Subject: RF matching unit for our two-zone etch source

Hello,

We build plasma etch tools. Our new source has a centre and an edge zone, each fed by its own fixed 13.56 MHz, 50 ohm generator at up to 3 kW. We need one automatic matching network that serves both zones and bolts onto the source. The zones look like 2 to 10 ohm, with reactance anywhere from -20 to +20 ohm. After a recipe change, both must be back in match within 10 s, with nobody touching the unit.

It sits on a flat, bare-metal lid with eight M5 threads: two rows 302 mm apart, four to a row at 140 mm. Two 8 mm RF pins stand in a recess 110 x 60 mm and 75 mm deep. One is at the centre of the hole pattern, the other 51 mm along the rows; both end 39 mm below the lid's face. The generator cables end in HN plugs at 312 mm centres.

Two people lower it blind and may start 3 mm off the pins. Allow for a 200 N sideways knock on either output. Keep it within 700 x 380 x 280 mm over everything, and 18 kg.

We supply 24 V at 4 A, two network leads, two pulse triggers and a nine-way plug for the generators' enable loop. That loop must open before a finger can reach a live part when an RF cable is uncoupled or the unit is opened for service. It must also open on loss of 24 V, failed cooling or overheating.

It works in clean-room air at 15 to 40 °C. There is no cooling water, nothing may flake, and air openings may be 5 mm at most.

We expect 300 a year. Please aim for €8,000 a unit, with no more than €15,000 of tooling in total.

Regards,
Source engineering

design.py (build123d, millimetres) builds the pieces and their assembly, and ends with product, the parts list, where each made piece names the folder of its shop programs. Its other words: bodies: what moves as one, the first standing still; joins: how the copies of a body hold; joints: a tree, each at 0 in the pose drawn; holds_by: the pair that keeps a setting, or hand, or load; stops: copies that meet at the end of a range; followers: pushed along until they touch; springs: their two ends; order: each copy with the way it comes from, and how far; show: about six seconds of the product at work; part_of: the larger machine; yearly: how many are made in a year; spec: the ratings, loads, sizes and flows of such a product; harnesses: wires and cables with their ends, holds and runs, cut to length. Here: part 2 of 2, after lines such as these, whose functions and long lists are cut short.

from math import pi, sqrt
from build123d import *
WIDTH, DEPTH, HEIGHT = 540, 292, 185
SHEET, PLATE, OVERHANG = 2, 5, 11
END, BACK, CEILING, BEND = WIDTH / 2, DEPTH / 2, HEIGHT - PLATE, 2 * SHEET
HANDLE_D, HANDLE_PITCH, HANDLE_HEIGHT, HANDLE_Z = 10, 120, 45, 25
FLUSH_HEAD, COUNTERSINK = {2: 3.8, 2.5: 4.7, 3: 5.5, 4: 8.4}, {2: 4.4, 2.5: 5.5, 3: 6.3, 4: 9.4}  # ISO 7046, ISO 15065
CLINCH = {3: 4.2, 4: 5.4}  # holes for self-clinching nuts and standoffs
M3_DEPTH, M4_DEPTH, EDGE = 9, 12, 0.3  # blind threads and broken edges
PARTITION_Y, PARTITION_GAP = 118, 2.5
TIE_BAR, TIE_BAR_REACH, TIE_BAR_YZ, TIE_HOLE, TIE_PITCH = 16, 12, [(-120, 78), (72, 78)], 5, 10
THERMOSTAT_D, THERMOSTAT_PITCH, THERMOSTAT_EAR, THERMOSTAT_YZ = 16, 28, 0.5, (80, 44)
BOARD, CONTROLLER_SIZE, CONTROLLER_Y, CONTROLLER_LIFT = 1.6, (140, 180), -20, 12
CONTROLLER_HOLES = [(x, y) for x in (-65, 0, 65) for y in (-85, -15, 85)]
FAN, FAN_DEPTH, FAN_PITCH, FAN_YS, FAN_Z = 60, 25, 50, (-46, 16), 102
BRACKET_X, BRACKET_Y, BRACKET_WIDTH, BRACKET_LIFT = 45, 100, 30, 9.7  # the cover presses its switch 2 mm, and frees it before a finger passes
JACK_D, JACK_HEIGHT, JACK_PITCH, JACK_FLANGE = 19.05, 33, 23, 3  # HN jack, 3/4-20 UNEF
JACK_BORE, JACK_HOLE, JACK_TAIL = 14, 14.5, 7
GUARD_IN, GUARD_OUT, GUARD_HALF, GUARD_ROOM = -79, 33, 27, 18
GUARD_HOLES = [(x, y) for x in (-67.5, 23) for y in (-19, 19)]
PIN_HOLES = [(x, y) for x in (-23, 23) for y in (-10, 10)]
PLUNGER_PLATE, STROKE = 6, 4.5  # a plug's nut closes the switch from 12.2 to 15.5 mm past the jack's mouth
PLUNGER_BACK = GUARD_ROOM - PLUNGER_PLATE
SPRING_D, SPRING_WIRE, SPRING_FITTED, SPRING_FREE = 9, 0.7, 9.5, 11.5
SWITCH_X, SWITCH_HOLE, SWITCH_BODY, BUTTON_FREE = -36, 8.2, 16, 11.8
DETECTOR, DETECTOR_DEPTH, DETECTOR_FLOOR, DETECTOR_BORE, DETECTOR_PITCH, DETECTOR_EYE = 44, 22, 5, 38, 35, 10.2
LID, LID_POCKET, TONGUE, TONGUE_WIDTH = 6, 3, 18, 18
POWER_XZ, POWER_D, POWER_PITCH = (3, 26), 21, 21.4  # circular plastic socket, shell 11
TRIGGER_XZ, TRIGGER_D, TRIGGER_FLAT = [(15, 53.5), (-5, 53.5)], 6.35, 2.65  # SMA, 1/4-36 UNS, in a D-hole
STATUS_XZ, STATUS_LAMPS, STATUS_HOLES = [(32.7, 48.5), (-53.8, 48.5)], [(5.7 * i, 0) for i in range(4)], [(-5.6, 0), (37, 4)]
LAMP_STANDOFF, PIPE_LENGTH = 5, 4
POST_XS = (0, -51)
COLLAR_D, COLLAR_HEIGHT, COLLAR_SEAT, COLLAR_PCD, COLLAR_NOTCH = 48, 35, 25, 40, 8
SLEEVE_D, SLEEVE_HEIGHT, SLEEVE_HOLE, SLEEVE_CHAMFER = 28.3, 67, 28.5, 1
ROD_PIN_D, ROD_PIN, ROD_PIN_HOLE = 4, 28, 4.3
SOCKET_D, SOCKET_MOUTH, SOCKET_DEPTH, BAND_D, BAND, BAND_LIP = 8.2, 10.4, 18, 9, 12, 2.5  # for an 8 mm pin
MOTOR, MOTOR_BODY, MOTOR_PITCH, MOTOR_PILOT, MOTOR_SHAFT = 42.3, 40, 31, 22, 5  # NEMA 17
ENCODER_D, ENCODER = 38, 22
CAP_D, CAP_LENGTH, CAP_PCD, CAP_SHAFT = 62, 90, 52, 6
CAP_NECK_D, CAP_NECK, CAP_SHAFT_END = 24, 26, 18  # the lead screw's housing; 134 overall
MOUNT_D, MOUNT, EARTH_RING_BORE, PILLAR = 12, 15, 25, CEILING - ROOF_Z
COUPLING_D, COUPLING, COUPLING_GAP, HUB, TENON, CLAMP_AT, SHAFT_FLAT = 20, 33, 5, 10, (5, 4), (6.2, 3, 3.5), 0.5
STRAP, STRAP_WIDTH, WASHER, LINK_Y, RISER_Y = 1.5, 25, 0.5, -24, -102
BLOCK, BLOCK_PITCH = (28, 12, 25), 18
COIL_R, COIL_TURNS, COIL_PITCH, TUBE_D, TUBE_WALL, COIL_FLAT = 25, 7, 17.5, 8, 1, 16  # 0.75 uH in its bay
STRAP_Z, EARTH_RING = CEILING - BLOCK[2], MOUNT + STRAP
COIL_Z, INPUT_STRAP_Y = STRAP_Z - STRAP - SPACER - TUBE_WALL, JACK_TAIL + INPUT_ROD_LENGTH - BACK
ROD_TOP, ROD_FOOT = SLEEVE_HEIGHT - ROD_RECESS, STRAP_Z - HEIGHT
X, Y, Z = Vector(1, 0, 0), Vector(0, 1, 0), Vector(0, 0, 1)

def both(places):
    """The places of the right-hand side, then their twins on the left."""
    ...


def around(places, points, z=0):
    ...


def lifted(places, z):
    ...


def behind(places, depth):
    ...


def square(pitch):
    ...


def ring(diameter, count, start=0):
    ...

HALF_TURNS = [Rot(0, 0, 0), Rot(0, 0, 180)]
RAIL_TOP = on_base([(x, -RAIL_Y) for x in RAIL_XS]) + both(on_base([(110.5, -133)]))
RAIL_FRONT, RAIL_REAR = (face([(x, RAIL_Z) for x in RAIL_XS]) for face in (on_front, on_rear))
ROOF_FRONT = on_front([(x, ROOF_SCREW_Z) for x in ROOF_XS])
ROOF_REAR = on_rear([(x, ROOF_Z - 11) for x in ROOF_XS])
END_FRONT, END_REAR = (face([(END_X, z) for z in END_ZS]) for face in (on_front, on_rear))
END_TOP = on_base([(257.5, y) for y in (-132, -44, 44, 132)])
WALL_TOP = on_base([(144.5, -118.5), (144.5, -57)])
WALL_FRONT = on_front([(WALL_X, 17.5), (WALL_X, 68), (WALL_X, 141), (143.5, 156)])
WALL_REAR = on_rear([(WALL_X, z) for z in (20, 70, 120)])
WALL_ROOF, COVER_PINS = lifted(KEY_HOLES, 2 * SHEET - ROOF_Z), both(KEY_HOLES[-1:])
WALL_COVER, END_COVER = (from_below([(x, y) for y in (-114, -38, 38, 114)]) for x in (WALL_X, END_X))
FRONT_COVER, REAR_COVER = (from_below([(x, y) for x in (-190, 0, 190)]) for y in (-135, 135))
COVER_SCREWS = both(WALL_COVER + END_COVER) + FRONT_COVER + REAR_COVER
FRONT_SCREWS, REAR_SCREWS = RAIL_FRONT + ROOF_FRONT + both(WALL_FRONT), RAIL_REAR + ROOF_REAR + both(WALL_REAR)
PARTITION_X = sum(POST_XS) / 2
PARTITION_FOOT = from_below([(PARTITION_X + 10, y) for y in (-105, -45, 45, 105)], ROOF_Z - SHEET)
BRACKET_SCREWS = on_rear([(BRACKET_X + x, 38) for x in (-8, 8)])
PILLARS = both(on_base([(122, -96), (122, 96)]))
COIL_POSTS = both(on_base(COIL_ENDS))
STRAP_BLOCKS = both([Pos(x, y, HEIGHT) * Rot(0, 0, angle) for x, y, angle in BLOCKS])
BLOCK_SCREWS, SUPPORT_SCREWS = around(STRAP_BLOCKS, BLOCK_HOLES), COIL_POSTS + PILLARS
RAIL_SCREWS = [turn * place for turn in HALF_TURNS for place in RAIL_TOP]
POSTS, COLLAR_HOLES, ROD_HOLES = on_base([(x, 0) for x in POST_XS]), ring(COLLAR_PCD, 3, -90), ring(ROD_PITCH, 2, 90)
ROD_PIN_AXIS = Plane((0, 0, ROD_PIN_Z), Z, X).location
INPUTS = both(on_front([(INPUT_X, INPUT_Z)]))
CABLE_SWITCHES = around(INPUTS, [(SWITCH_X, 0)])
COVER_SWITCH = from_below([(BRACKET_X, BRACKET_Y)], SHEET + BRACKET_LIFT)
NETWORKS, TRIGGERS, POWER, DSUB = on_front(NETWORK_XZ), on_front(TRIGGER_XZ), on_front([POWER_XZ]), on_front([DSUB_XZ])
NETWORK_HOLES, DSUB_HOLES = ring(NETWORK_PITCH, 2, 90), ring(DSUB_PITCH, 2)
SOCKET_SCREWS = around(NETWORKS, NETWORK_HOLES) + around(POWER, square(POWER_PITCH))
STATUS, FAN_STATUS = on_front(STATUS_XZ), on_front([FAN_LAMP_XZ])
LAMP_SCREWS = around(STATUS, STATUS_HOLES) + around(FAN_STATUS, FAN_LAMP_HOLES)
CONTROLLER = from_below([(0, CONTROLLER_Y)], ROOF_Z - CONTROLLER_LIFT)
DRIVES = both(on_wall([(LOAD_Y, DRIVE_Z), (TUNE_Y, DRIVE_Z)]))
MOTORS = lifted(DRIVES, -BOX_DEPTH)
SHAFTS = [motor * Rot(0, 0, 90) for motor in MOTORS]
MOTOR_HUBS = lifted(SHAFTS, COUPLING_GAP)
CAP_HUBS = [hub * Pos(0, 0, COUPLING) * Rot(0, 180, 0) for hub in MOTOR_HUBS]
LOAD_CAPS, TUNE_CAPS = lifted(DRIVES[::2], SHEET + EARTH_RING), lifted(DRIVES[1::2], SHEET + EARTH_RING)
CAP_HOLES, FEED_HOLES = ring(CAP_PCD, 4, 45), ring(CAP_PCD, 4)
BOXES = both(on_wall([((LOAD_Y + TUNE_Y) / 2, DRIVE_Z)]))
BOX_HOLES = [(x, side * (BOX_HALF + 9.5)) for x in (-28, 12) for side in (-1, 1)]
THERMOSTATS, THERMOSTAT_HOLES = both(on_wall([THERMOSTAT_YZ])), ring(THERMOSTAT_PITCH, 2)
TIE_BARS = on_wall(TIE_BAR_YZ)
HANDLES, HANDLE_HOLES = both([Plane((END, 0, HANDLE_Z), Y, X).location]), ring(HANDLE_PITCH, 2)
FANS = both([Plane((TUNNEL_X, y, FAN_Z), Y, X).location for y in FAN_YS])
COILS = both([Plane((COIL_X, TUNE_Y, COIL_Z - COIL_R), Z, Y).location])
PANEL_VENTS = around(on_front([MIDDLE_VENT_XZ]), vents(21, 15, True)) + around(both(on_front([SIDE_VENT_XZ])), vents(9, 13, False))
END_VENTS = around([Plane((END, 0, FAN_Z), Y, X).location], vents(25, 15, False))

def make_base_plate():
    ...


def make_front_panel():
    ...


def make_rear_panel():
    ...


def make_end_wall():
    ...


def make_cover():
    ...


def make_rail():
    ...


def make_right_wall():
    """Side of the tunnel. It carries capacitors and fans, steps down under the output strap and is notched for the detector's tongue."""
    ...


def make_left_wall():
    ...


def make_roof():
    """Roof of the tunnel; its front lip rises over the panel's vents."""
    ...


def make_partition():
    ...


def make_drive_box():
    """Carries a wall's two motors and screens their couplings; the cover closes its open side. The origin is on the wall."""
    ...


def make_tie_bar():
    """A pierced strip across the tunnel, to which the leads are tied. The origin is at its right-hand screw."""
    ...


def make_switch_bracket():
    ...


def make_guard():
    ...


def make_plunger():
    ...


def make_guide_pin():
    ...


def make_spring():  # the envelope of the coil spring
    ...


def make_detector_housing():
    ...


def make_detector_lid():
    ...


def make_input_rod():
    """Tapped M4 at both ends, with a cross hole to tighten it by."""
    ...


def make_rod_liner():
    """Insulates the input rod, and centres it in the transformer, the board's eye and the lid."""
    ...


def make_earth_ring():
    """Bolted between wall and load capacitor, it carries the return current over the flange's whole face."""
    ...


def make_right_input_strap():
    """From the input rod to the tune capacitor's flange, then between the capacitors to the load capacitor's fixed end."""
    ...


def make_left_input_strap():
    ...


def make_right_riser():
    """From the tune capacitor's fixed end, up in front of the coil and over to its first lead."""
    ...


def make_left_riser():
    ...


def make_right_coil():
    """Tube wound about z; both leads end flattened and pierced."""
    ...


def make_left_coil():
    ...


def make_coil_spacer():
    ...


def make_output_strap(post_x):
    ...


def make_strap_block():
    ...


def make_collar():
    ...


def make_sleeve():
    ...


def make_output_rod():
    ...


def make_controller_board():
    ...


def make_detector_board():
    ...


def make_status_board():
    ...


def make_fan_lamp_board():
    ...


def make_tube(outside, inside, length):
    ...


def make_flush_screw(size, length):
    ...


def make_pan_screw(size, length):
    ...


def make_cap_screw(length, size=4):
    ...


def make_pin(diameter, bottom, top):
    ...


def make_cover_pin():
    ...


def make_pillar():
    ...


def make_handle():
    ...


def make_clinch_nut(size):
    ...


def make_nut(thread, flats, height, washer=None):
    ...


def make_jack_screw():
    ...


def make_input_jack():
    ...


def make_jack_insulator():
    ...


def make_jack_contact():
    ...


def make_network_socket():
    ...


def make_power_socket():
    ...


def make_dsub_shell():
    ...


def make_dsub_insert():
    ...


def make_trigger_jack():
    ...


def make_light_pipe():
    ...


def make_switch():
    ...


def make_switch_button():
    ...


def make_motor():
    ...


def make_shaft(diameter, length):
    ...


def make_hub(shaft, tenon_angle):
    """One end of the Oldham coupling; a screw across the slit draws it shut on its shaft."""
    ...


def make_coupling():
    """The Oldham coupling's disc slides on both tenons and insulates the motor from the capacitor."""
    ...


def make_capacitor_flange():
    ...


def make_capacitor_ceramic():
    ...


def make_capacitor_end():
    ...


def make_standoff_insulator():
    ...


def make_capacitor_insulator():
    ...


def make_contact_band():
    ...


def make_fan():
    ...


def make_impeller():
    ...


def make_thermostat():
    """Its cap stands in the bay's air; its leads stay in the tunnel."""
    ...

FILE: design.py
def make_finger_strip():
    """Clips on the partition's edge and presses on the base plate; the fingers are drawn as one leaf"""
    t, jaw = 0.15, SHEET / 2 - 0.05
    with BuildPart() as strip:
        with BuildSketch(Plane.XZ):
            Polygon((-jaw - t, -6), (-jaw, -6), (-jaw, 0), (jaw, 0), (jaw, -6), (jaw + t, -6), (jaw + t, t), (t - jaw, t),
                    (4, PARTITION_GAP + 0.3 - t), (4, PARTITION_GAP + 0.3), (-jaw - t, t), align=None)
        extrude(amount=PARTITION_Y + 6, both=True)
    return strip.part


# Bolted laps of the RF path; each has a wave washer under its screw.
STRAP_LAPS = behind(around(POSTS, ROD_HOLES), HEIGHT - STRAP_Z + STRAP)
COIL_LAPS = behind(COIL_POSTS, HEIGHT - COIL_Z + TUBE_WALL)
FEED_LAPS = behind(around(TUNE_CAPS, FEED_HOLES), STRAP)
ROD_LAPS = behind(INPUTS, BACK + INPUT_STRAP_Y + STRAP)
CAP_LAPS = lifted(DRIVES, SHEET + EARTH_RING + CAP_LENGTH + STRAP)

# So have the screws of what shakes or settles.
MOTOR_SEATS, FAN_SEATS = around(MOTORS, square(MOTOR_PITCH), SHEET), behind(around(FANS, square(FAN_PITCH)), FAN_DEPTH)
EARTH_SEATS, MOUNT_SEATS = (behind(around(DRIVES[k::2], CAP_HOLES), 0) for k in (0, 1))
PILLAR_SEATS = behind(PILLARS, PLATE + PILLAR + SHEET)

# Clinch nuts sit behind the two sheets, or plate and sheet, that their screw joins.
RAIL_NUTS = behind(RAIL_TOP, PLATE + SHEET) + behind(RAIL_FRONT, 2 * SHEET)
END_NUTS = behind(END_TOP, PLATE + SHEET) + behind(END_FRONT + END_REAR, 2 * SHEET)
WALL_NUTS = (behind(WALL_TOP, PLATE + SHEET) + behind(WALL_FRONT + WALL_REAR, 2 * SHEET)
             + around(FANS[:2], square(FAN_PITCH), SHEET) + around(BOXES[:1], BOX_HOLES, SHEET))
M4_NUTS = {"Rail-1": RAIL_NUTS, "Rail-2": [HALF_TURNS[1] * p for p in RAIL_NUTS],
           "End wall-1": END_NUTS, "End wall-2": [HALF_TURNS[1] * p for p in END_NUTS],
           "Right wall-1": WALL_NUTS, "Left wall-1": both(WALL_NUTS)[len(WALL_NUTS):],
           "Roof-1": behind(ROOF_FRONT + ROOF_REAR + both(WALL_ROOF), 2 * SHEET),
           "Partition-1": behind(PARTITION_FOOT, 2 * SHEET), "Switch bracket-1": behind(BRACKET_SCREWS, 2 * SHEET),
           **{f"Tie bar-{n}": behind(both([bar]), SHEET) for n, bar in enumerate(TIE_BARS, 1)}}
M3_NUTS = {sheet: behind(screws, 2 * SHEET) for sheet, screws in {
    "End wall-1": END_COVER, "End wall-2": both(END_COVER)[4:], "Right wall-1": WALL_COVER, "Left wall-1": both(WALL_COVER)[4:],
    "Front panel-1": FRONT_COVER, "Rear panel-1": REAR_COVER}.items()}
M3_NUTS["Right wall-1"] += around(THERMOSTATS[:1], THERMOSTAT_HOLES, SHEET)
M3_NUTS["Left wall-1"] += around(THERMOSTATS[1:], THERMOSTAT_HOLES, SHEET)


def at(places, piece):
    return [place * piece for place in places]


if __name__ == "__main__":
    assembly = Compound(children=[
        Location() * make_base_plate(),  # Base plate-1
        Location() * make_front_panel(),  # Front panel-1
        Location() * make_rear_panel(),  # Rear panel-1
        *at(HALF_TURNS, make_end_wall()),  # End wall
        Location() * make_cover(),  # Cover-1
        *at(HALF_TURNS, make_rail()),  # Rail
        Location() * make_right_wall(),  # Right wall-1
        Location() * make_left_wall(),  # Left wall-1
        Location() * make_roof(),  # Roof-1
        Location() * make_partition(),  # Partition-1
        Location() * make_switch_bracket(),  # Switch bracket-1
        Pos(PARTITION_X, 0, CEILING - PARTITION_GAP) * make_finger_strip(),  # Finger strip-1
        *at(BOXES, make_drive_box()),  # Drive box
        *at(TIE_BARS, make_tie_bar()),  # Tie bar
        *at(HANDLES, make_handle()),  # Handle
        *at(COVER_PINS, make_cover_pin()),  # Cover pin
        *at(behind(PILLARS, PLATE), make_pillar()),  # Pillar
        *at(POSTS, make_collar()),  # Collar
        *at(POSTS, make_sleeve()),  # Sleeve
        *at(POSTS, make_output_rod()),  # Output rod
        *at([post * ROD_PIN_AXIS for post in POSTS], make_pin(ROD_PIN_D + 0.04, -ROD_PIN / 2, ROD_PIN / 2)),  # Rod pin
        *at(lifted(POSTS, ROD_TOP - BAND_LIP - BAND), make_contact_band()),  # Contact band
        *at(INPUTS, make_guard()),  # Guard
        *at(lifted(INPUTS, PLUNGER_BACK), make_plunger()),  # Plunger
        *at(around(INPUTS, PIN_HOLES, GUARD_ROOM), make_guide_pin()),  # Guide pin
        *at(around(INPUTS, PIN_HOLES, PLUNGER_BACK - SPRING_FITTED), make_spring()),  # Spring
        *at(INPUTS, make_input_jack()),  # Input jack
        *at(INPUTS, make_jack_insulator()),  # Jack insulator
        *at(INPUTS, make_jack_contact()),  # Jack contact
        *at(behind(INPUTS, SHEET), make_detector_housing()),  # Detector housing
        *at(lifted(INPUTS, -SHEET - DETECTOR_DEPTH - BOARD), make_detector_board()),  # Detector board
        *at(lifted(INPUTS, -SHEET - DETECTOR_DEPTH), make_tube(16, DETECTOR_EYE, 6)),  # Current transformer
        *at(lifted(INPUTS, -SHEET - DETECTOR_DEPTH - BOARD), make_detector_lid()),  # Detector lid
        *at(behind(INPUTS, JACK_TAIL), make_input_rod()),  # Input rod
        *at(behind(INPUTS, JACK_TAIL - 2), make_rod_liner()),  # Rod liner
        Location() * make_right_input_strap(),  # Right input strap-1
        Location() * make_left_input_strap(),  # Left input strap-1
        *at(LOAD_CAPS, make_capacitor_flange()),  # Load capacitor
        *at(LOAD_CAPS, make_capacitor_ceramic()),  # Load capacitor ceramic
        *at(LOAD_CAPS, make_capacitor_end()),  # Load capacitor end
        *at(behind(LOAD_CAPS, CAP_NECK), make_shaft(CAP_SHAFT, CAP_SHAFT_END)),  # Load capacitor shaft
        *at(TUNE_CAPS, make_capacitor_flange()),  # Tune capacitor
        *at(TUNE_CAPS, make_capacitor_ceramic()),  # Tune capacitor ceramic
        *at(TUNE_CAPS, make_capacitor_end()),  # Tune capacitor end
        *at(behind(TUNE_CAPS, CAP_NECK), make_shaft(CAP_SHAFT, CAP_SHAFT_END)),  # Tune capacitor shaft
        *at(lifted(DRIVES[::2], SHEET), make_earth_ring()),  # Earth ring
        *at(around(DRIVES[1::2], CAP_HOLES, SHEET), make_capacitor_insulator()),  # Capacitor insulator
        *at(MOTORS, make_motor()),  # Motor
        *at(SHAFTS, make_shaft(MOTOR_SHAFT, 14)),  # Motor shaft
        *at(MOTOR_HUBS, make_hub(MOTOR_SHAFT, 0)),  # Motor hub
        *at(MOTOR_HUBS, make_coupling()),  # Coupling
        *at(CAP_HUBS, make_hub(CAP_SHAFT, 90)),  # Capacitor hub
        Location() * make_right_riser(),  # Right riser-1
        Location() * make_left_riser(),  # Left riser-1
        COILS[0] * make_right_coil(),  # Right coil-1
        COILS[1] * make_left_coil(),  # Left coil-1
        *at(behind(COIL_POSTS, PLATE), make_standoff_insulator()),  # Standoff insulator
        *at(behind(COIL_POSTS, HEIGHT - STRAP_Z + STRAP), make_coil_spacer()),  # Coil spacer
        Pos(0, 0, STRAP_Z - STRAP / 2) * make_output_strap(POST_XS[0]),  # Centre output strap-1
        Pos(0, 0, STRAP_Z - STRAP / 2) * Rot(0, 180, 0) * make_output_strap(POST_XS[1]),  # Edge output strap-1
        *at(behind(STRAP_BLOCKS, PLATE), make_strap_block()),  # Strap block
        *at(CONTROLLER, make_controller_board()),  # Controller board
        *at(lifted(STATUS, -SHEET - LAMP_STANDOFF), make_status_board()),  # Status board
        *at(lifted(FAN_STATUS, -SHEET - LAMP_STANDOFF), make_fan_lamp_board()),  # Fan lamp board
        *at(around(STATUS, STATUS_LAMPS), make_light_pipe()),  # Light pipe
        *at(NETWORKS, make_network_socket()),  # Network socket
        *at(POWER, make_power_socket()),  # Power socket
        *at(DSUB, make_dsub_shell()),  # Interlock socket
        *at(DSUB, make_dsub_insert()),  # Interlock insert
        *at(around(DSUB, DSUB_HOLES), make_jack_screw()),  # Jack screw
        *at(TRIGGERS, make_trigger_jack()),  # Trigger jack
        *at(TRIGGERS, make_nut(TRIGGER_D, 8, 2.4, washer=10.2)),  # Trigger nut
        *at(CABLE_SWITCHES + COVER_SWITCH, make_switch()),  # Switch
        *at(lifted(CABLE_SWITCHES, BUTTON_FREE) + lifted(COVER_SWITCH, BRACKET_LIFT), make_switch_button()),  # Switch button
        *at(CABLE_SWITCHES + COVER_SWITCH, make_nut(8, 13, 4)),  # Switch nut
        *at(FANS, make_fan()),  # Fan
        *at(FANS, make_impeller()),  # Impeller
        *at(THERMOSTATS, make_thermostat()),  # Thermostat
        *at(sum(M4_NUTS.values(), []), make_clinch_nut(4)),  # Clinch nut M4
        *at(sum(M3_NUTS.values(), []), make_clinch_nut(3)),  # Clinch nut M3
        *at(around(INPUTS, GUARD_HOLES, -SHEET), make_tube(CLINCH[3], 3, SHEET + GUARD_ROOM)),  # Guard standoff
        *at(around(CONTROLLER, CONTROLLER_HOLES, -CONTROLLER_LIFT), make_tube(CLINCH[3], 3, CONTROLLER_LIFT)),  # Board standoff
        *at(lifted(LAMP_SCREWS, -SHEET - LAMP_STANDOFF), make_tube(CLINCH[3], 2.5, LAMP_STANDOFF)),  # Lamp standoff
        *at(RAIL_SCREWS, make_flush_screw(4, 10)),  # Rail screw
        *at(both(WALL_TOP), make_flush_screw(4, 10)),  # Wall screw
        *at(both(END_TOP), make_flush_screw(4, 10)),  # End screw
        *at(SUPPORT_SCREWS, make_flush_screw(4, 12)),  # Support screw
        *at(BLOCK_SCREWS, make_flush_screw(4, 14)),  # Block screw
        *at(COVER_SCREWS, make_flush_screw(3, 6)),  # Cover screw
        *at(around(INPUTS, GUARD_HOLES, GUARD_ROOM + SHEET), make_flush_screw(3, 6)),  # Guard screw
        *at(LAMP_SCREWS, make_flush_screw(2.5, 6)),  # Lamp screw
        *at(SOCKET_SCREWS, make_flush_screw(2, 6)),  # Socket screw
        *at(FRONT_SCREWS, make_pan_screw(4, 8)),  # Front screw
        *at(REAR_SCREWS, make_pan_screw(4, 8)),  # Rear screw
        *at(both(END_FRONT) + both(END_REAR), make_pan_screw(4, 8)),  # Corner screw
        *at(BRACKET_SCREWS, make_pan_screw(4, 8)),  # Bracket screw
        *at(PARTITION_FOOT, make_pan_screw(4, 8)),  # Partition screw
        *at(both(WALL_ROOF), make_cap_screw(8)),  # Roof screw
        *at(lifted(PILLAR_SEATS, WASHER), make_cap_screw(12)),  # Pillar screw
        *at(lifted(EARTH_SEATS, WASHER), make_cap_screw(25)),  # Ring screw
        *at(lifted(MOUNT_SEATS, WASHER), make_cap_screw(8)),  # Insulator screw
        *at(behind(around(BOXES, BOX_HOLES), SHEET), make_cap_screw(8)),  # Box screw
        *at(lifted(both(TIE_BARS), SHEET), make_pan_screw(4, 8)),  # Bar screw
        *at(behind(around(HANDLES, HANDLE_HOLES), SHEET), make_pan_screw(5, 12)),  # Handle screw
        *at(behind(around(THERMOSTATS, THERMOSTAT_HOLES), THERMOSTAT_EAR), make_pan_screw(3, 6)),  # Thermostat screw
        *at(around(POSTS, COLLAR_HOLES, COLLAR_SEAT), make_cap_screw(30)),  # Collar screw
        *at(lifted(FAN_SEATS, WASHER), make_cap_screw(30)),  # Fan screw
        *at(lifted(MOTOR_SEATS, WASHER), make_pan_screw(3, 6)),  # Motor screw
        *at(around(INPUTS, PIN_HOLES, GUARD_ROOM + SHEET), make_pan_screw(3, 6)),  # Pin screw
        *at(around(INPUTS, square(JACK_PITCH), JACK_FLANGE), make_pan_screw(3, 10)),  # Flange screw
        *at(behind(around(INPUTS, square(DETECTOR_PITCH)), SHEET + DETECTOR_DEPTH + BOARD + LID), make_pan_screw(3, 14)),  # Detector screw
        *at(around(CONTROLLER, CONTROLLER_HOLES, BOARD), make_pan_screw(3, 10)),  # Board screw
        *at([hub * Plane(CLAMP_AT, X, Y).location for hub in MOTOR_HUBS + CAP_HUBS], make_cap_screw(8, 2.5)),  # Clamp screw
        *at(MOTOR_SEATS, make_tube(7, 3.2, WASHER)),  # Motor washer
        *at(FAN_SEATS, make_tube(9, 4.3, WASHER)),  # Fan washer
        *at(PILLAR_SEATS, make_tube(9, 4.3, WASHER)),  # Pillar washer
        *at(EARTH_SEATS + MOUNT_SEATS, make_tube(9, 4.3, WASHER)),  # Mount washer
        *at(STRAP_LAPS + COIL_LAPS + FEED_LAPS + ROD_LAPS, make_tube(9, 4.3, WASHER)),  # Wave washer M4
        *at(CAP_LAPS, make_tube(12, 6.4, WASHER)),  # Wave washer M6
        *at(lifted(STRAP_LAPS, WASHER), make_pan_screw(4, 10)),  # Strap screw
        *at(behind(STRAP_BLOCKS, HEIGHT - STRAP_Z + STRAP), make_pan_screw(4, 10)),  # Insulating screw
        *at(lifted(COIL_LAPS, WASHER), make_cap_screw(22)),  # Coil screw
        *at(lifted(FEED_LAPS + ROD_LAPS, WASHER), make_cap_screw(8)),  # Lap screw
        *at(lifted(CAP_LAPS, WASHER), make_pan_screw(6, 10)),  # Capacitor screw
    ])


def each(name, count, share=0):
    """The names of count copies; share picks the first, second, ... run of that many."""
    return [f"{name}-{share * count + i + 1}" for i in range(count)]


def put(copies, way, travel=40):
    return {"put": copies, "from": list(way), "travel": travel}


def lead_in(copies, *moves):
    return {"put": copies, "path": [list(move) for move in moves]}


def group(name, first, *steps):
    return {"group": name, "steps": [{"put": first}, *steps]}


def point(place, x=0, y=0, z=0):
    return list((place * Pos(x, y, z)).position)


def outward(place):
    return Plane(place).z_dir


CLINCHED = [(f"Clinch nut {size}-{i + 1}", sheet, place) for size, nuts in (("M4", M4_NUTS), ("M3", M3_NUTS))
            for i, (sheet, place) in enumerate((sheet, place) for sheet in nuts for place in nuts[sheet])]


def clinch(sheet):
    """The steps that press a sheet's nuts in, one for each direction."""
    steps = [put([nut for nut, owner, place in CLINCHED if owner == sheet and outward(place) == way], way, 2) for way in (X, -X, Y, -Y, Z, -Z)]
    return [step for step in steps if step["put"]]


def capacitor(kind, k):
    return [f"{kind} capacitor{part}-{k + 1}" for part in ("", " ceramic", " end", " shaft")]


def coupling(i):
    return [f"{part}-{i + 1}" for part in ("Motor hub", "Coupling", "Capacitor hub")]


def channel_groups(k, side, out):
    """What is built aside for one channel: its tune capacitor, its motors, the wall that takes both, its guard, detector and end wall."""
    drives = (2 * k, 2 * k + 1)
    return [
        group(f"{side} tune", capacitor("Tune", k), put([f"{side} input strap-1"], -out, 100), put(each("Wave washer M4", 4, 2 + k), -out),
              put(each("Lap screw", 4, k), -out), put(each("Capacitor insulator", 4, k), -out)),
        group(f"{side} motors", each("Drive box", 1, k), *[put(each("Motor", 1, i) + each("Motor shaft", 1, i), -out) for i in drives],
              put(each("Motor washer", 8, k), out, 60), put(each("Motor screw", 8, k), out, 60),
              *[put(coupling(i), out, 60) for i in drives], put(each("Clamp screw", 2, k), -Z)),
        group(f"{side} wall", [f"{side} wall-1"], *clinch(f"{side} wall-1"),
              put(each("Earth ring", 1, k), out), put(capacitor("Load", k), out, 60),
              put(each("Mount washer", 4, k), -out), put(each("Ring screw", 4, k), -out),
              put([f"@{side} tune"], out, 140), put(each("Mount washer", 4, 2 + k), -out), put(each("Insulator screw", 4, k), -out),
              put([f"@{side} motors"], -out), put(each("Box screw", 4, k), -out), put(each("Clamp screw", 2, 2 + k), -Z),
              put(each("Thermostat", 1, k), -out), put(each("Thermostat screw", 2, k), -out),
              *[put(each("Fan", 1, i) + each("Impeller", 1, i), -out) for i in drives],
              put(each("Fan washer", 8, k), -out), put(each("Fan screw", 8, k), -out)),
        group(f"{side} guard", each("Guard", 1, k), put(each("Plunger", 1, k), Y), put(each("Spring", 4, k), Y),
              put(each("Guide pin", 4, k), Y), put(each("Pin screw", 4, k), -Y)),
        group(f"{side} detector", each("Detector board", 1, k), put(each("Current transformer", 1, k), -Y)),
        group(f"{side} lamps", each("Status board", 1, k), put(each("Lamp standoff", 2, k), -Y)),
        group(f"{side} end", each("End wall", 1, k), *clinch(f"End wall-{k + 1}"), put(each("Handle", 1, k), out), put(each("Handle screw", 2, k), -out))]


def made(material, finish, *names):
    return {name: {"folder": name.lower().replace(" ", "_"), "material": material, "finish": finish} for name in names}


def standard(size, *names):
    return {name: {"bought": size, "finish": "stainless steel"} for name in names}


def threads(male, d, pitch, start, end, points=((0, 0),)):
    return [{"male": male, "d": d, "pitch": pitch, "from": [x, y, start], "to": [x, y, end]} for x, y in points]


def bought(unit, material, finish, grams, **more):
    return {"bought": unit, "material": material, "finish": finish, "grams": grams, **more}


def flush_screws(size, pitch, length, *names):
    thread = threads(True, size, pitch, (size - COUNTERSINK[size]) / 2, -length)
    return {name: {"bought": f"ISO 7046 countersunk screw M{size}x{length}", "material": "stainless steel 304", "finish": "stainless steel",
                   "threads": thread} for name in names}


def capacitor_pieces(kind, rating):
    unit = f"variable vacuum capacitor {rating}, 10 turns"
    return {f"{kind} capacitor": bought(unit, "copper", "silver", 380, threads=threads(False, 4, 0.7, 0, 8, ring(CAP_PCD, 8))),
            f"{kind} capacitor ceramic": bought(unit, "alumina", "white plastic", 120),
            f"{kind} capacitor end": bought(unit, "copper", "silver", 300, threads=threads(False, 6, 1, CAP_LENGTH, CAP_LENGTH - 10)),
            f"{kind} capacitor shaft": bought(unit, "stainless steel 304", "stainless steel", 8)}


HN_JACK, DSUB_SOCKET = "HN flange jack 50 ohm with M4 stud", "D-sub 9 male panel connector with 4-40 clinch nuts"
# The encoders know each capacitor's place at power-up, so no drive is run against a stop to find it.
STEPPER = "NEMA 17 stepper motor 1.2 A 0.4 Nm with battery-free multi-turn absolute encoder, SPI 3.3 V, flatted shaft 5 x 14"
OLDHAM = "Oldham coupling 20 x 33, clamp hubs 5 and 6, insulating PEEK disc, 1.2 Nm, 1 mm offset"
AXIAL_FAN = "axial fan 60x25 24 V 8 W with tacho, 84 m3/h, 300 Pa"
SAFETY_SWITCH = "plunger switch, normally open, M8 bush, side leads, 30 V 1 A"  # makes at 1 mm of its 5 mm of travel
DRIVE_NAMES, CHANNELS = ["centre load", "centre tune", "edge load", "edge tune"], ["centre", "edge"]

# Wiring: one lead runs from each unit to its own header on the controller, given by series and nets.
# Each kind of lead that carries a supply has a plug of its own, by series or pin count.
# The interlock loop runs through the three switches, both thermostats and the controller's relay.
DETECTOR_NETS = ["MAG", "PHASE", "LEVEL", "+3V3", "GND"]
RJ45_PINS = ["1", "2", "3", "6", "S"]  # 100BASE-TX: the two pairs, and the screen on the shell
HEADERS = {
    "power": ("VH", ["VIN", "GND"]), "interlock": ("PH", ["LOOP0", "LOOP6"]),
    **{f"switch {n}": ("PH", [f"LOOP{n - 1}", f"LOOP{n}"]) for n in (1, 2, 3)},
    **{f"thermostat {n}": ("PH", [f"LOOP{n + 2}", f"LOOP{n + 3}"]) for n in (1, 2)},
    **{f"lamps {n}": ("PH", [f"LAMP{4 * n - i}" for i in (3, 2, 1, 0)] + ["GND"]) for n in (1, 2, 3)},
    **{f"trigger {n}": ("PH", [f"TRIG{n}", "GND"]) for n in (1, 2)},
    **{f"network {n}": ("PH", [f"{net}{n}" for net in ("TXP", "TXN", "RXP", "RXN")] + ["GND"]) for n in (1, 2)},
    **{f"detector {n}": ("XH", [f"{net}{n}" for net in DETECTOR_NETS[:3]] + DETECTOR_NETS[3:]) for n in (1, 2)},
    **{f"motor {n}": ("XH", [f"{net}{n}" for net in ("AP", "AN", "BP", "BN")]) for n in (1, 2, 3, 4)},
    **{f"encoder {n}": ("ZH", ["+3V3", f"SELECT{n}", "CLOCK", "DATA", "GND"]) for n in (1, 2, 3, 4)},
    **{f"fan {n}": ("XH", [f"FAN{n}", "GND", f"TACHO{n}"]) for n in (1, 2, 3, 4)}}


def ref(header, pin=None):
    return f"J{list(HEADERS).index(header) + 1}" + (f".{pin}" if pin else "")


def terminals(copy, by, place, x, y, z, pitch=2, out=-Z, row=X):
    """out and row are given in the place's own axes."""
    out, row = (list(Vector(point(place, *way)) - place.position) for way in (out, row))
    return {"on": copy, "by": by, "at": point(place, x, y, z), "out": out, "row": row, "pitch": pitch}


def tie(bar, x, along=-Z, face=1):
    """A cable tie through a tie bar's holes; the lead lies on its rear face (1) or its front face (-1)."""
    y, z = TIE_BAR_YZ[bar - 1]
    return {"tie": f"Tie bar-{bar}", "along": list(along),
            "at": [x, y + TIE_BAR_REACH - SHEET / 2 + 3 * face, z if along == -Z else z + TIE_HOLE]}


def harness(header, end, *run, wire="AWG26", amps=0.05, nets=None, pins="12345", cable=None):
    """run is the lead's length, or its lengths from the controller to a tie and on to the unit, with the tie between them; pins are the unit's."""
    own = HEADERS[header][1]
    cores = [(a if a == b else f"{a}>{b}", str(pin), to, "black" if a == "GND" else colour)
             for pin, (a, b, to, colour) in enumerate(zip(own, nets or own, pins, ("red", "blue", "yellow", "white", "grey")), 1)]
    via = ["board", *["tie" if isinstance(step, dict) else step for step in run], "unit"]
    lead = {"name": header.capitalize(), "after": "@Left end", "holds": {"tie": run[1]} if run[1:] else {},
            "ends": {"board": {"board": "Controller board-1", "ref": ref(header), "keyed": "numbered sleeve"}, "unit": end}}
    if cable:
        return lead | {"runs": [via], "cables": [{**cable, "from": "board", "to": "unit", "cores": [[*core, amps] for core in cores]}]}
    return lead | {"runs": [{"via": via, "cover": "twisted"}],
                   "wires": [[net, f"board.{pin}", f"unit.{to}", f"{wire} {colour}", amps] for net, pin, to, colour in cores]}


product = {
    "name": "Dual-output RF matching network",
    "yearly": 300,
    "part_of": "plasma etch tool",
    "pieces": {
        **made("aluminium 5052-H32", "aluminium", "Front panel", "Rear panel", "End wall", "Cover", "Right wall", "Left wall", "Roof",
               "Partition", "Switch bracket", "Guard", "Drive box", "Tie bar"),
        **made("aluminium 6061-T6", "aluminium", "Base plate", "Collar", "Detector housing", "Detector lid", "Earth ring"),
        **made("aluminium 6063-T6", "aluminium", "Rail"),
        **made("copper ETP", "silver", "Output rod", "Input rod", "Right input strap", "Left input strap", "Right riser", "Left riser",
               "Right coil", "Left coil", "Coil spacer", "Centre output strap", "Edge output strap"),
        **made("PEEK", "#9c8f7c plastic", "Sleeve", "Strap block"),
        **made("PTFE", "white plastic", "Rod liner"),
        **made("acetal (POM)", "black plastic", "Plunger"),
        **made("stainless steel 303", "stainless steel", "Guide pin"),
        **made("stainless steel 304", "stainless steel", "Spring"),
        **made("FR4", "green plastic", "Controller board", "Detector board", "Status board", "Fan lamp board"),
        **capacitor_pieces("Load", "150-1500 pF 5 kV working 60 A"),
        **capacitor_pieces("Tune", "50-500 pF 10 kV working 60 A"),
        "Motor": bought(STEPPER, "steel", "black paint", 320, threads=threads(False, 3, 0.5, 0, -5, square(MOTOR_PITCH))),
        "Motor shaft": bought(STEPPER, "steel", "steel", 5),
        "Coupling": bought(OLDHAM, "PEEK", "#9c8f7c plastic", 4),
        **dict.fromkeys(("Motor hub", "Capacitor hub"), bought(OLDHAM, "aluminium", "aluminium", 8, threads=[
            {"male": False, "d": 2.5, "pitch": 0.45, "from": [CLAMP_AT[0], -0.5, CLAMP_AT[2]], "to": [CLAMP_AT[0], -7, CLAMP_AT[2]]}])),
        "Thermostat": bought("bimetal disc thermostat with leads, opens at 70 C, gold contacts, 30 V 1 A", "aluminium", "aluminium", 6),
        "Fan": bought(AXIAL_FAN, "PBT-GF30", "black plastic", 50),
        "Impeller": bought(AXIAL_FAN, "PBT-GF30", "black plastic", 20),
        "Input jack": bought(HN_JACK, "brass", "nickel", 55, hosted=True,  # its thread goes into the nut of the tool's RF cable
                             threads=threads(True, JACK_D, 1.27, JACK_HEIGHT, JACK_HEIGHT - 15)),
        "Jack insulator": bought(HN_JACK, "PTFE", "white plastic", 10),
        "Jack contact": bought(HN_JACK, "brass", "silver", 5, threads=threads(True, 4, 0.7, -JACK_TAIL, -2 * JACK_TAIL)),
        "Network socket": bought("screened RJ45 panel socket with lead", "PBT-GF30", "#bfa548 plastic", 12, inside="#3a2412 plastic",
                                 threads=threads(False, 2, 0.4, -SHEET, -6, NETWORK_HOLES)),
        "Power socket": bought("circular plastic socket, shell 11, 4 pins, 24 V 10 A, M2 inserts", "PA6-GF30", "black plastic", 12,
                               threads=threads(False, 2, 0.4, -SHEET, -6, square(POWER_PITCH))),
        "Interlock socket": bought(DSUB_SOCKET, "steel", "nickel", 5, threads=threads(False, 2.85, 0.635, -SHEET, -6, DSUB_HOLES)),
        "Interlock insert": bought(DSUB_SOCKET, "PBT-GF30", "black plastic", 3),
        "Jack screw": bought("D-sub jack screw 4-40", "brass", "nickel", 1, threads=threads(True, 2.85, 0.635, 0, -6)),
        "Trigger jack": bought("SMA bulkhead jack", "brass", "nickel", 4, threads=threads(True, TRIGGER_D, 0.706, 7, -SHEET)),
        "Trigger nut": bought("washer nut 1/4-36", "brass", "nickel", 0.6, threads=threads(False, TRIGGER_D, 0.706, 0, 2.4)),
        "Switch": bought(SAFETY_SWITCH, "PBT-GF30", "black plastic", 9, threads=threads(True, 8, 0.75, 6, -SHEET)),
        "Switch button": bought(SAFETY_SWITCH, "acetal (POM)", "red plastic", 1),
        "Standoff insulator": bought("steatite standoff insulator 16 x 25, M4 both ends", "steatite", "white plastic", 13,
                                     threads=threads(False, 4, 0.7, 0, 8) + threads(False, 4, 0.7, BLOCK[2], BLOCK[2] - 8)),
        "Capacitor insulator": bought("steatite standoff insulator 12 x 15, M4 male and female", "steatite", "white plastic", 6,
                                      threads=threads(False, 4, 0.7, 0, 7) + threads(True, 4, 0.7, MOUNT, MOUNT + 8)),
        "Pillar": bought("hexagon standoff M4 x 40, female both ends", "aluminium", "aluminium", 5,
                         threads=threads(False, 4, 0.7, 0, M4_DEPTH) + threads(False, 4, 0.7, PILLAR, PILLAR - M4_DEPTH)),
        "Handle": bought("pull handle 10 mm round, 120 centres, M5", "aluminium", "aluminium", 38, threads=threads(False, 5, 0.8, 0, M4_DEPTH, HANDLE_HOLES)),
        "Current transformer": bought("RF current transformer, 50 turns on a 16 mm ferrite ring, electrostatic screen", "ferrite", "dark grey plastic", 4),
        "Contact band": bought("louvred contact band for an 8 mm pin, 100 A", "beryllium copper", "gold", 1, flexible=True),
        "Light pipe": bought("press-in light pipe 3 mm, ribbed", "PC", "clear", 0.03),
        "Finger strip": bought("clip-on spring finger strip for 2 mm sheet", "beryllium copper", "nickel", 6, flexible=True),
        "Cover pin": bought("press-in pilot pin 5 x 12, flush head, knurled", "stainless steel 304", "stainless steel", 2),
        "Rod pin": bought("PEEK dowel pin 4 x 28", "PEEK", "#9c8f7c plastic", 0.5),
        "Insulating screw": bought("PEEK pan head screw M4x10", "PEEK", "#9c8f7c plastic", 0.3, threads=threads(True, 4, 0.7, 0, -10)),
        "Lamp standoff": bought("broaching standoff for circuit boards M2.5 x 5, knurled shank", "stainless steel 303", "stainless steel", 0.4,
                                threads=threads(False, 2.5, 0.45, 0, LAMP_STANDOFF)),
        **flush_screws(4, 0.7, 10, "Rail screw", "Wall screw", "End screw"),
        **flush_screws(4, 0.7, 12, "Support screw"), **flush_screws(4, 0.7, 14, "Block screw"),
        **flush_screws(3, 0.5, 6, "Cover screw", "Guard screw"),
        **flush_screws(2.5, 0.45, 6, "Lamp screw"),
        **flush_screws(2, 0.4, 6, "Socket screw"),
        **standard("ISO7045 M3x6", "Motor screw", "Pin screw", "Thermostat screw"), **standard("ISO7045 M3x10", "Board screw", "Flange screw"),
        **standard("ISO7045 M3x14", "Detector screw"), **standard("ISO7045 M4x10", "Strap screw"),
        **standard("ISO7045 M5x12", "Handle screw"), **standard("ISO7045 M6x10", "Capacitor screw"),
        **standard("ISO7045 M4x8", "Front screw", "Rear screw", "Corner screw", "Bracket screw", "Partition screw", "Bar screw"),
        **standard("ISO4762 M4x8", "Roof screw", "Lap screw", "Insulator screw", "Box screw"), **standard("ISO4762 M4x12", "Pillar screw"),
        **standard("ISO4762 M4x22", "Coil screw"), **standard("ISO4762 M4x30", "Collar screw", "Fan screw"),
        **standard("ISO4762 M4x25", "Ring screw"), **standard("ISO4762 M2.5x8", "Clamp screw"),
        **standard("CLINCH M3", "Clinch nut M3"), **standard("CLINCH M4", "Clinch nut M4"), **standard("ISO4035 M8x0.75", "Switch nut"),
        **standard("STANDOFF M3x20", "Guard standoff"), **standard("STANDOFF M3x12", "Board standoff"),
        **standard("DIN137 M3", "Motor washer"), **standard("DIN137 M4", "Wave washer M4", "Fan washer", "Pillar washer", "Mount washer"),
        **standard("DIN137 M6", "Wave washer M6"),
    },
    "bodies": {
        "frame": ["Base plate-1"],  # with the cover switch's button, which springs out only when the cover is unscrewed
        **{name: each("Motor shaft", 1, i) + coupling(i) + each("Clamp screw", 8)[i::4] + capacitor(("Load", "Tune")[i % 2], i // 2)[-1:]
           for i, name in enumerate(DRIVE_NAMES)},
        **{f"fan {i + 1}": each("Impeller", 1, i) for i in range(4)},
        **{f"{name} plunger": each("Plunger", 1, k) for k, name in enumerate(CHANNELS)},
        **{f"{name} button": each("Switch button", 1, k) for k, name in enumerate(CHANNELS)},
    },

    "joins": [
        *[[nut, sheet, "press"] for nut, sheet, _ in CLINCHED],
        *[[copy, "Front panel-1", "press"] for copy in each("Guard standoff", 8) + each("Light pipe", 8)],
        *[[standoff, "Roof-1", "press"] for standoff in each("Board standoff", 9)],
        *[[standoff, board, "press"] for k, board in enumerate(each("Status board", 2) + ["Fan lamp board-1"]) for standoff in each("Lamp standoff", 2, k)],
        *[[f"Current transformer-{k}", f"Detector board-{k}", "solder"] for k in (1, 2)],
        *[[f"Rod pin-{k}", f"Output rod-{k}", "press"] for k in (1, 2)],
        *[[pin, "Cover-1", "press"] for pin in each("Cover pin", 2)],
        *[[f"Motor hub-{n}", f"Motor shaft-{n}", "clamp"] for n in (1, 2, 3, 4)],
        *[[f"Capacitor hub-{i + 1}", capacitor(("Load", "Tune")[i % 2], i // 2)[-1], "clamp"] for i in range(4)],
        ["Finger strip-1", "Partition-1", "clamp"],
    ],
    "joints": [
        # A drive's range ends at the stops inside its capacitor, whose self-locking lead screw keeps the setting.
        *[{"name": name, "type": "hinge", "on": "frame", "moves": name, "at": point(DRIVES[i]), "axis": list(outward(DRIVES[i])),
           "range": [-1800, 1800], "holds_by": capacitor(("Load", "Tune")[i % 2], i // 2)[::3]} for i, name in enumerate(DRIVE_NAMES)],
        *[{"name": f"fan {i + 1}", "type": "hinge", "on": "frame", "moves": f"fan {i + 1}", "at": point(fan), "axis": list(outward(fan))}
          for i, fan in enumerate(FANS)],
        *[{"name": f"{name} {part}", "type": "slide", "on": "frame", "moves": f"{name} {part}", "at": point(places[k], z=PLUNGER_BACK),
           "axis": list(Y), "range": [0, STROKE]} for k, name in enumerate(CHANNELS) for part, places in (("plunger", INPUTS), ("button", CABLE_SWITCHES))],
    ],
    "stops": [{"joint": f"{name} plunger", "at": travel, "between": [f"Plunger-{k + 1}", stop]} for k, name in enumerate(CHANNELS)
              for travel, stop in ((0, f"Guard-{k + 1}"), (STROKE, f"Guide pin-{4 * k + 1}"))],
    "followers": [{"joint": f"{name} button", "between": [f"Switch button-{k + 1}", f"Plunger-{k + 1}"], "toward": -1} for k, name in enumerate(CHANNELS)],
    "springs": [{"copy": f"Spring-{i + 1}", "from": ["frame", point(seat, z=-SPRING_FITTED)], "to": [f"{CHANNELS[i // 4]} plunger", point(seat)]}
                for i, seat in enumerate(around(INPUTS, PIN_HOLES, PLUNGER_BACK))],
    "order": [
        {"put": ["Base plate-1"]},
        group("front rail", ["Rail-1"], *clinch("Rail-1")), group("rear rail", ["Rail-2"], *clinch("Rail-2")),
        put(["@front rail"], -Z), put(["@rear rail"], -Z), put(each("Rail screw", len(RAIL_SCREWS)), Z),
        *[group(f"{name} post", each("Output rod", 1, k), put(each("Contact band", 1, k), Z), put(each("Sleeve", 1, k), Z, 100),
                put(each("Rod pin", 1, k), -X)) for k, name in enumerate(CHANNELS)],
        *[put([f"@{name} post"], Z) for name in CHANNELS], put(each("Collar", 2), Z, 80), put(each("Collar screw", 6), Z),
        put(each("Strap block", 6) + each("Standoff insulator", 4) + each("Pillar", 4), -Z),
        put(each("Support screw", len(SUPPORT_SCREWS)) + each("Block screw", len(BLOCK_SCREWS)), Z),
        put(["Centre output strap-1", "Edge output strap-1"], -Z), put(each("Wave washer M4", 4), -Z),
        put(each("Strap screw", 4) + each("Insulating screw", 6), -Z),
        group("partition", ["Partition-1"], *clinch("Partition-1"), put(["Finger strip-1"], Z)),
        group("roof", ["Roof-1"], *clinch("Roof-1"), put(each("Board standoff", 9), Z), put(["@partition"], Z), put(each("Partition screw", 4), -Z),
              put(["Controller board-1"], -Z), put(each("Board screw", 9), -Z)),
        put(["@roof"], -Z, 60), put(each("Pillar washer", 4), -Z), put(each("Pillar screw", 4), -Z),
        *channel_groups(0, "Right", X), *channel_groups(1, "Left", -X),
        put(["@Right wall"], -Z, 80), put(["@Left wall"], -Z, 80), put(each("Wall screw", 4), Z), put(each("Roof screw", 6), -Z, 12),
        group("front bar", ["Tie bar-1"], *clinch("Tie bar-1")), group("rear bar", ["Tie bar-2"], *clinch("Tie bar-2")),
        put(["@front bar"], -Y, 60), put(["@rear bar"], Y, 90), put(each("Bar screw", 2), X), put(each("Bar screw", 2, 1), -X),
        put(["Right riser-1"], X, 100), put(["Left riser-1"], -X, 100),
        *[put(each(name, 2, k), out) for k, out in enumerate((X, -X)) for name in ("Wave washer M6", "Capacitor screw")],
        put(each("Coil spacer", 4), -Z, 20), lead_in(["Right coil-1"], Z * -5, X * 100), lead_in(["Left coil-1"], Z * -5, X * -100),
        *[lead_in([f"{name}-{first + end}", f"{name}-{first + end + 2}"], Z * -25, way * 150)
          for end, way in enumerate((-Y, Y)) for name, first in (("Wave washer M4", 5), ("Coil screw", 1))],
        group("fan lamps", ["Fan lamp board-1"], put(each("Lamp standoff", 2, 2), -Y)),
        group("front", ["Front panel-1"], *clinch("Front panel-1"), put(each("Guard standoff", 8), Y),
              *[put([f"{part}-{k}" for part in ("Input jack", "Jack insulator", "Jack contact")], -Y) for k in (1, 2)],
              *[put([f"Switch-{k}", f"Switch button-{k}"], Y) for k in (1, 2)], put(each("Switch nut", 2), -Y),
              put(each("Detector housing", 2), Y), put(each("Flange screw", 8), -Y), put(each("Input rod", 2), Y), put(each("Rod liner", 2), Y),
              put(["@Right detector"], Y), put(["@Left detector"], Y), put(each("Detector lid", 2), Y), put(each("Detector screw", 8), Y),
              put(each("Network socket", 2) + each("Trigger jack", 2) + ["Power socket-1"], Y), put(["Interlock socket-1", "Interlock insert-1"], Y),
              put(each("Socket screw", 8) + each("Trigger nut", 2) + each("Jack screw", 2) + each("Light pipe", 8), -Y),
              put(["@Right lamps"], Y), put(["@Left lamps"], Y), put(["@fan lamps"], Y), put(each("Lamp screw", 6), -Y),
              put(["@Right guard"], -Y), put(["@Left guard"], -Y), put(each("Guard screw", 8), -Y)),
        put(["@front"], -Y, 70), put(each("Front screw", len(FRONT_SCREWS)), -Y),
        put(each("Wave washer M4", 2, 8), Y, 12), put(each("Lap screw", 2, 4), Y, 12),
        group("cover switch", ["Switch bracket-1"], *clinch("Switch bracket-1"), put(["Switch-3", "Switch button-3"], Z), put(["Switch nut-3"], -Z)),
        group("rear", ["Rear panel-1"], *clinch("Rear panel-1"), put(["@cover switch"], -Y), put(each("Bracket screw", 2), Y)),
        put(["@rear"], Y, 80), put(each("Rear screw", len(REAR_SCREWS)), Y),
        put(["@Right end"], X), put(["@Left end"], -X), put(each("End screw", 8), Z),
        put(each("Corner screw", 6), -Y), put(each("Corner screw", 6, 1), Y),
        group("cover", ["Cover-1"], put(each("Cover pin", 2), -Z)), put(["@cover"], -Z), put(each("Cover screw", len(COVER_SCREWS)), -Z),
    ],
    "harnesses": [  # soldered ends are made on the bench before their units are fitted
        harness("power", terminals("Power socket-1", "solder", *POWER, 0, 0, -16, pitch=7), 45, tie(1, 0), 68, wire="AWG20", amps=3),
        harness("interlock", terminals("Interlock insert-1", "solder", *DSUB, 0, 0, -10, pitch=2.77), 56, tie(1, 30), 72),
        harness("switch 3", terminals("Switch-3", "lead", *COVER_SWITCH, -6, 0, -SWITCH_BODY, out=-X, row=Y), 56, tie(2, 50, face=-1), 72),
        *[harness(f"lamps {n}", {"board": board, "ref": "J1"}, 46, tie(1, x), length, nets=HEADERS["lamps 1"][1])
          for n, board, x, length in ((1, "Status board-1", 50, 46), (2, "Status board-2", -30, 46), (3, "Fan lamp board-1", -60, 72))],
        *[lead for n, side in ((1, 1), (2, -1)) for lead in (
            harness(f"switch {n}", terminals(f"Switch-{n}", "lead", CABLE_SWITCHES[n - 1], -6, 0, -SWITCH_BODY, out=-X, row=Y),
                    55, tie(1, 75 * side, X * side, -1), 55),
            harness(f"detector {n}", {"board": f"Detector board-{n}", "ref": "J1"}, 75, tie(1, 85 * side, X * side, -1), 45, nets=DETECTOR_NETS),
            harness(f"thermostat {n}", terminals(f"Thermostat-{n}", "lead", THERMOSTATS[n - 1], 0, 0, -8), 56, tie(2, 70 * side, face=-1), 74),
            harness(f"trigger {n}", terminals(f"Trigger jack-{n}", "solder", TRIGGERS[n - 1], 1.5, 0, -8, pitch=3),
                    43, tie(1, 10 * side), 47, cable={"kind": "RG178 coax", "d": 1.8}),
            harness(f"network {n}", terminals(f"Network socket-{n}", "lead", NETWORKS[n - 1], 0, -6, -20, pitch=1),
                    47, tie(1, -20 * n), 78, pins=RJ45_PINS, cable={"kind": "Cat5e screened data cable, 2 pairs", "d": 3.8}))],
        *[lead for n, side, fan_side, bar, length in ((1, 1, -1, 1, 70), (2, 1, 1, 2, 85), (3, -1, -1, 1, 70), (4, -1, 1, 2, 85)) for lead in (
            harness(f"motor {n}", terminals(f"Motor-{n}", "lead", MOTORS[n - 1], MOTOR / 2, 0, 6 - MOTOR_BODY, out=X, row=Y), 70, wire="AWG24", amps=1.2),
            harness(f"encoder {n}", terminals(f"Motor-{n}", "lead", MOTORS[n - 1], ENCODER_D / 2, 0, -MOTOR_BODY - ENCODER / 2, 1.3, X, Y), 78),
            harness(f"fan {n}", terminals(f"Fan-{n}", "lead", FANS[n - 1], fan_side * FAN / 2, 0, 5 - FAN_DEPTH, 1.3, X * fan_side, Y),
                    length, tie(bar, 95 * side, X * side, -fan_side), 52, amps=0.33))],
    ],
    "spec": {"size": [WIDTH + 2 * HANDLE_HEIGHT, None, HEIGHT + SLEEVE_HEIGHT], "grams": 14500, "volts": 24, "watts": 70, "range_c": [15, 40],
             "mates": [*[[f"Input jack-{k + 1}", "3/4-20", point(jack, z=JACK_HEIGHT), list(-Y)] for k, jack in enumerate(INPUTS)],
                       *[[f"Output rod-{k + 1}", "socket for an 8 mm RF pin", point(post, z=ROD_TOP), list(Z)] for k, post in enumerate(POSTS)],
                       ["Interlock socket-1", "D-sub 9"], ["Network socket-1", "RJ45"], ["Network socket-2", "RJ45"],
                       ["Trigger jack-1", "1/4-36"], ["Trigger jack-2", "1/4-36"]],
             "work": [{"drive": f"{name} plunger", "by": "hand", "out": f"{name} button", "travel": BUTTON_FREE - PLUNGER_BACK + STROKE, "newtons": 3}
                      for name in CHANNELS]
             # The work is the electrode's stroke against 300 N of vacuum, given as N mm on its screw at 200 rpm
             + [{"drive": name, "by": "motor", "out": name, "travel": 3600, "newtons": 160, "rated": 300} for name in DRIVE_NAMES],
             "loads": [{"on": "Sleeve-1", "newtons": 200, "way": list(Y), "at": point(POSTS[0], z=SLEEVE_HEIGHT)},
                       {"on": "Output rod-1", "newtons": 50, "way": list(Z), "at": point(POSTS[0], z=ROD_TOP)},
                       {"on": "Handle-1", "newtons": 150, "way": list(-Z), "at": point(HANDLES[0], z=HANDLE_HEIGHT - HANDLE_D / 2)},
                       {"on": "Input jack-1", "newtons": 200, "way": list(Z), "at": point(INPUTS[0], z=JACK_HEIGHT)}],
             "flows": [{"of": "air", "in": point(PANEL_VENTS[0], z=-SHEET / 2), "out": point(turn * END_VENTS[0], z=-SHEET / 2)} for turn in HALF_TURNS]},
    "show": [
        {"move": {f"{name} plunger": STROKE for name in CHANNELS}, "seconds": 1},
        {"light": True, "seconds": 1},
        {"move": {**dict(zip(DRIVE_NAMES, (1800, -1260, 900, -1800))), **{f"fan {i + 1}": 3600 for i in range(4)}}, "seconds": 4, "steady": True},
    ],
}
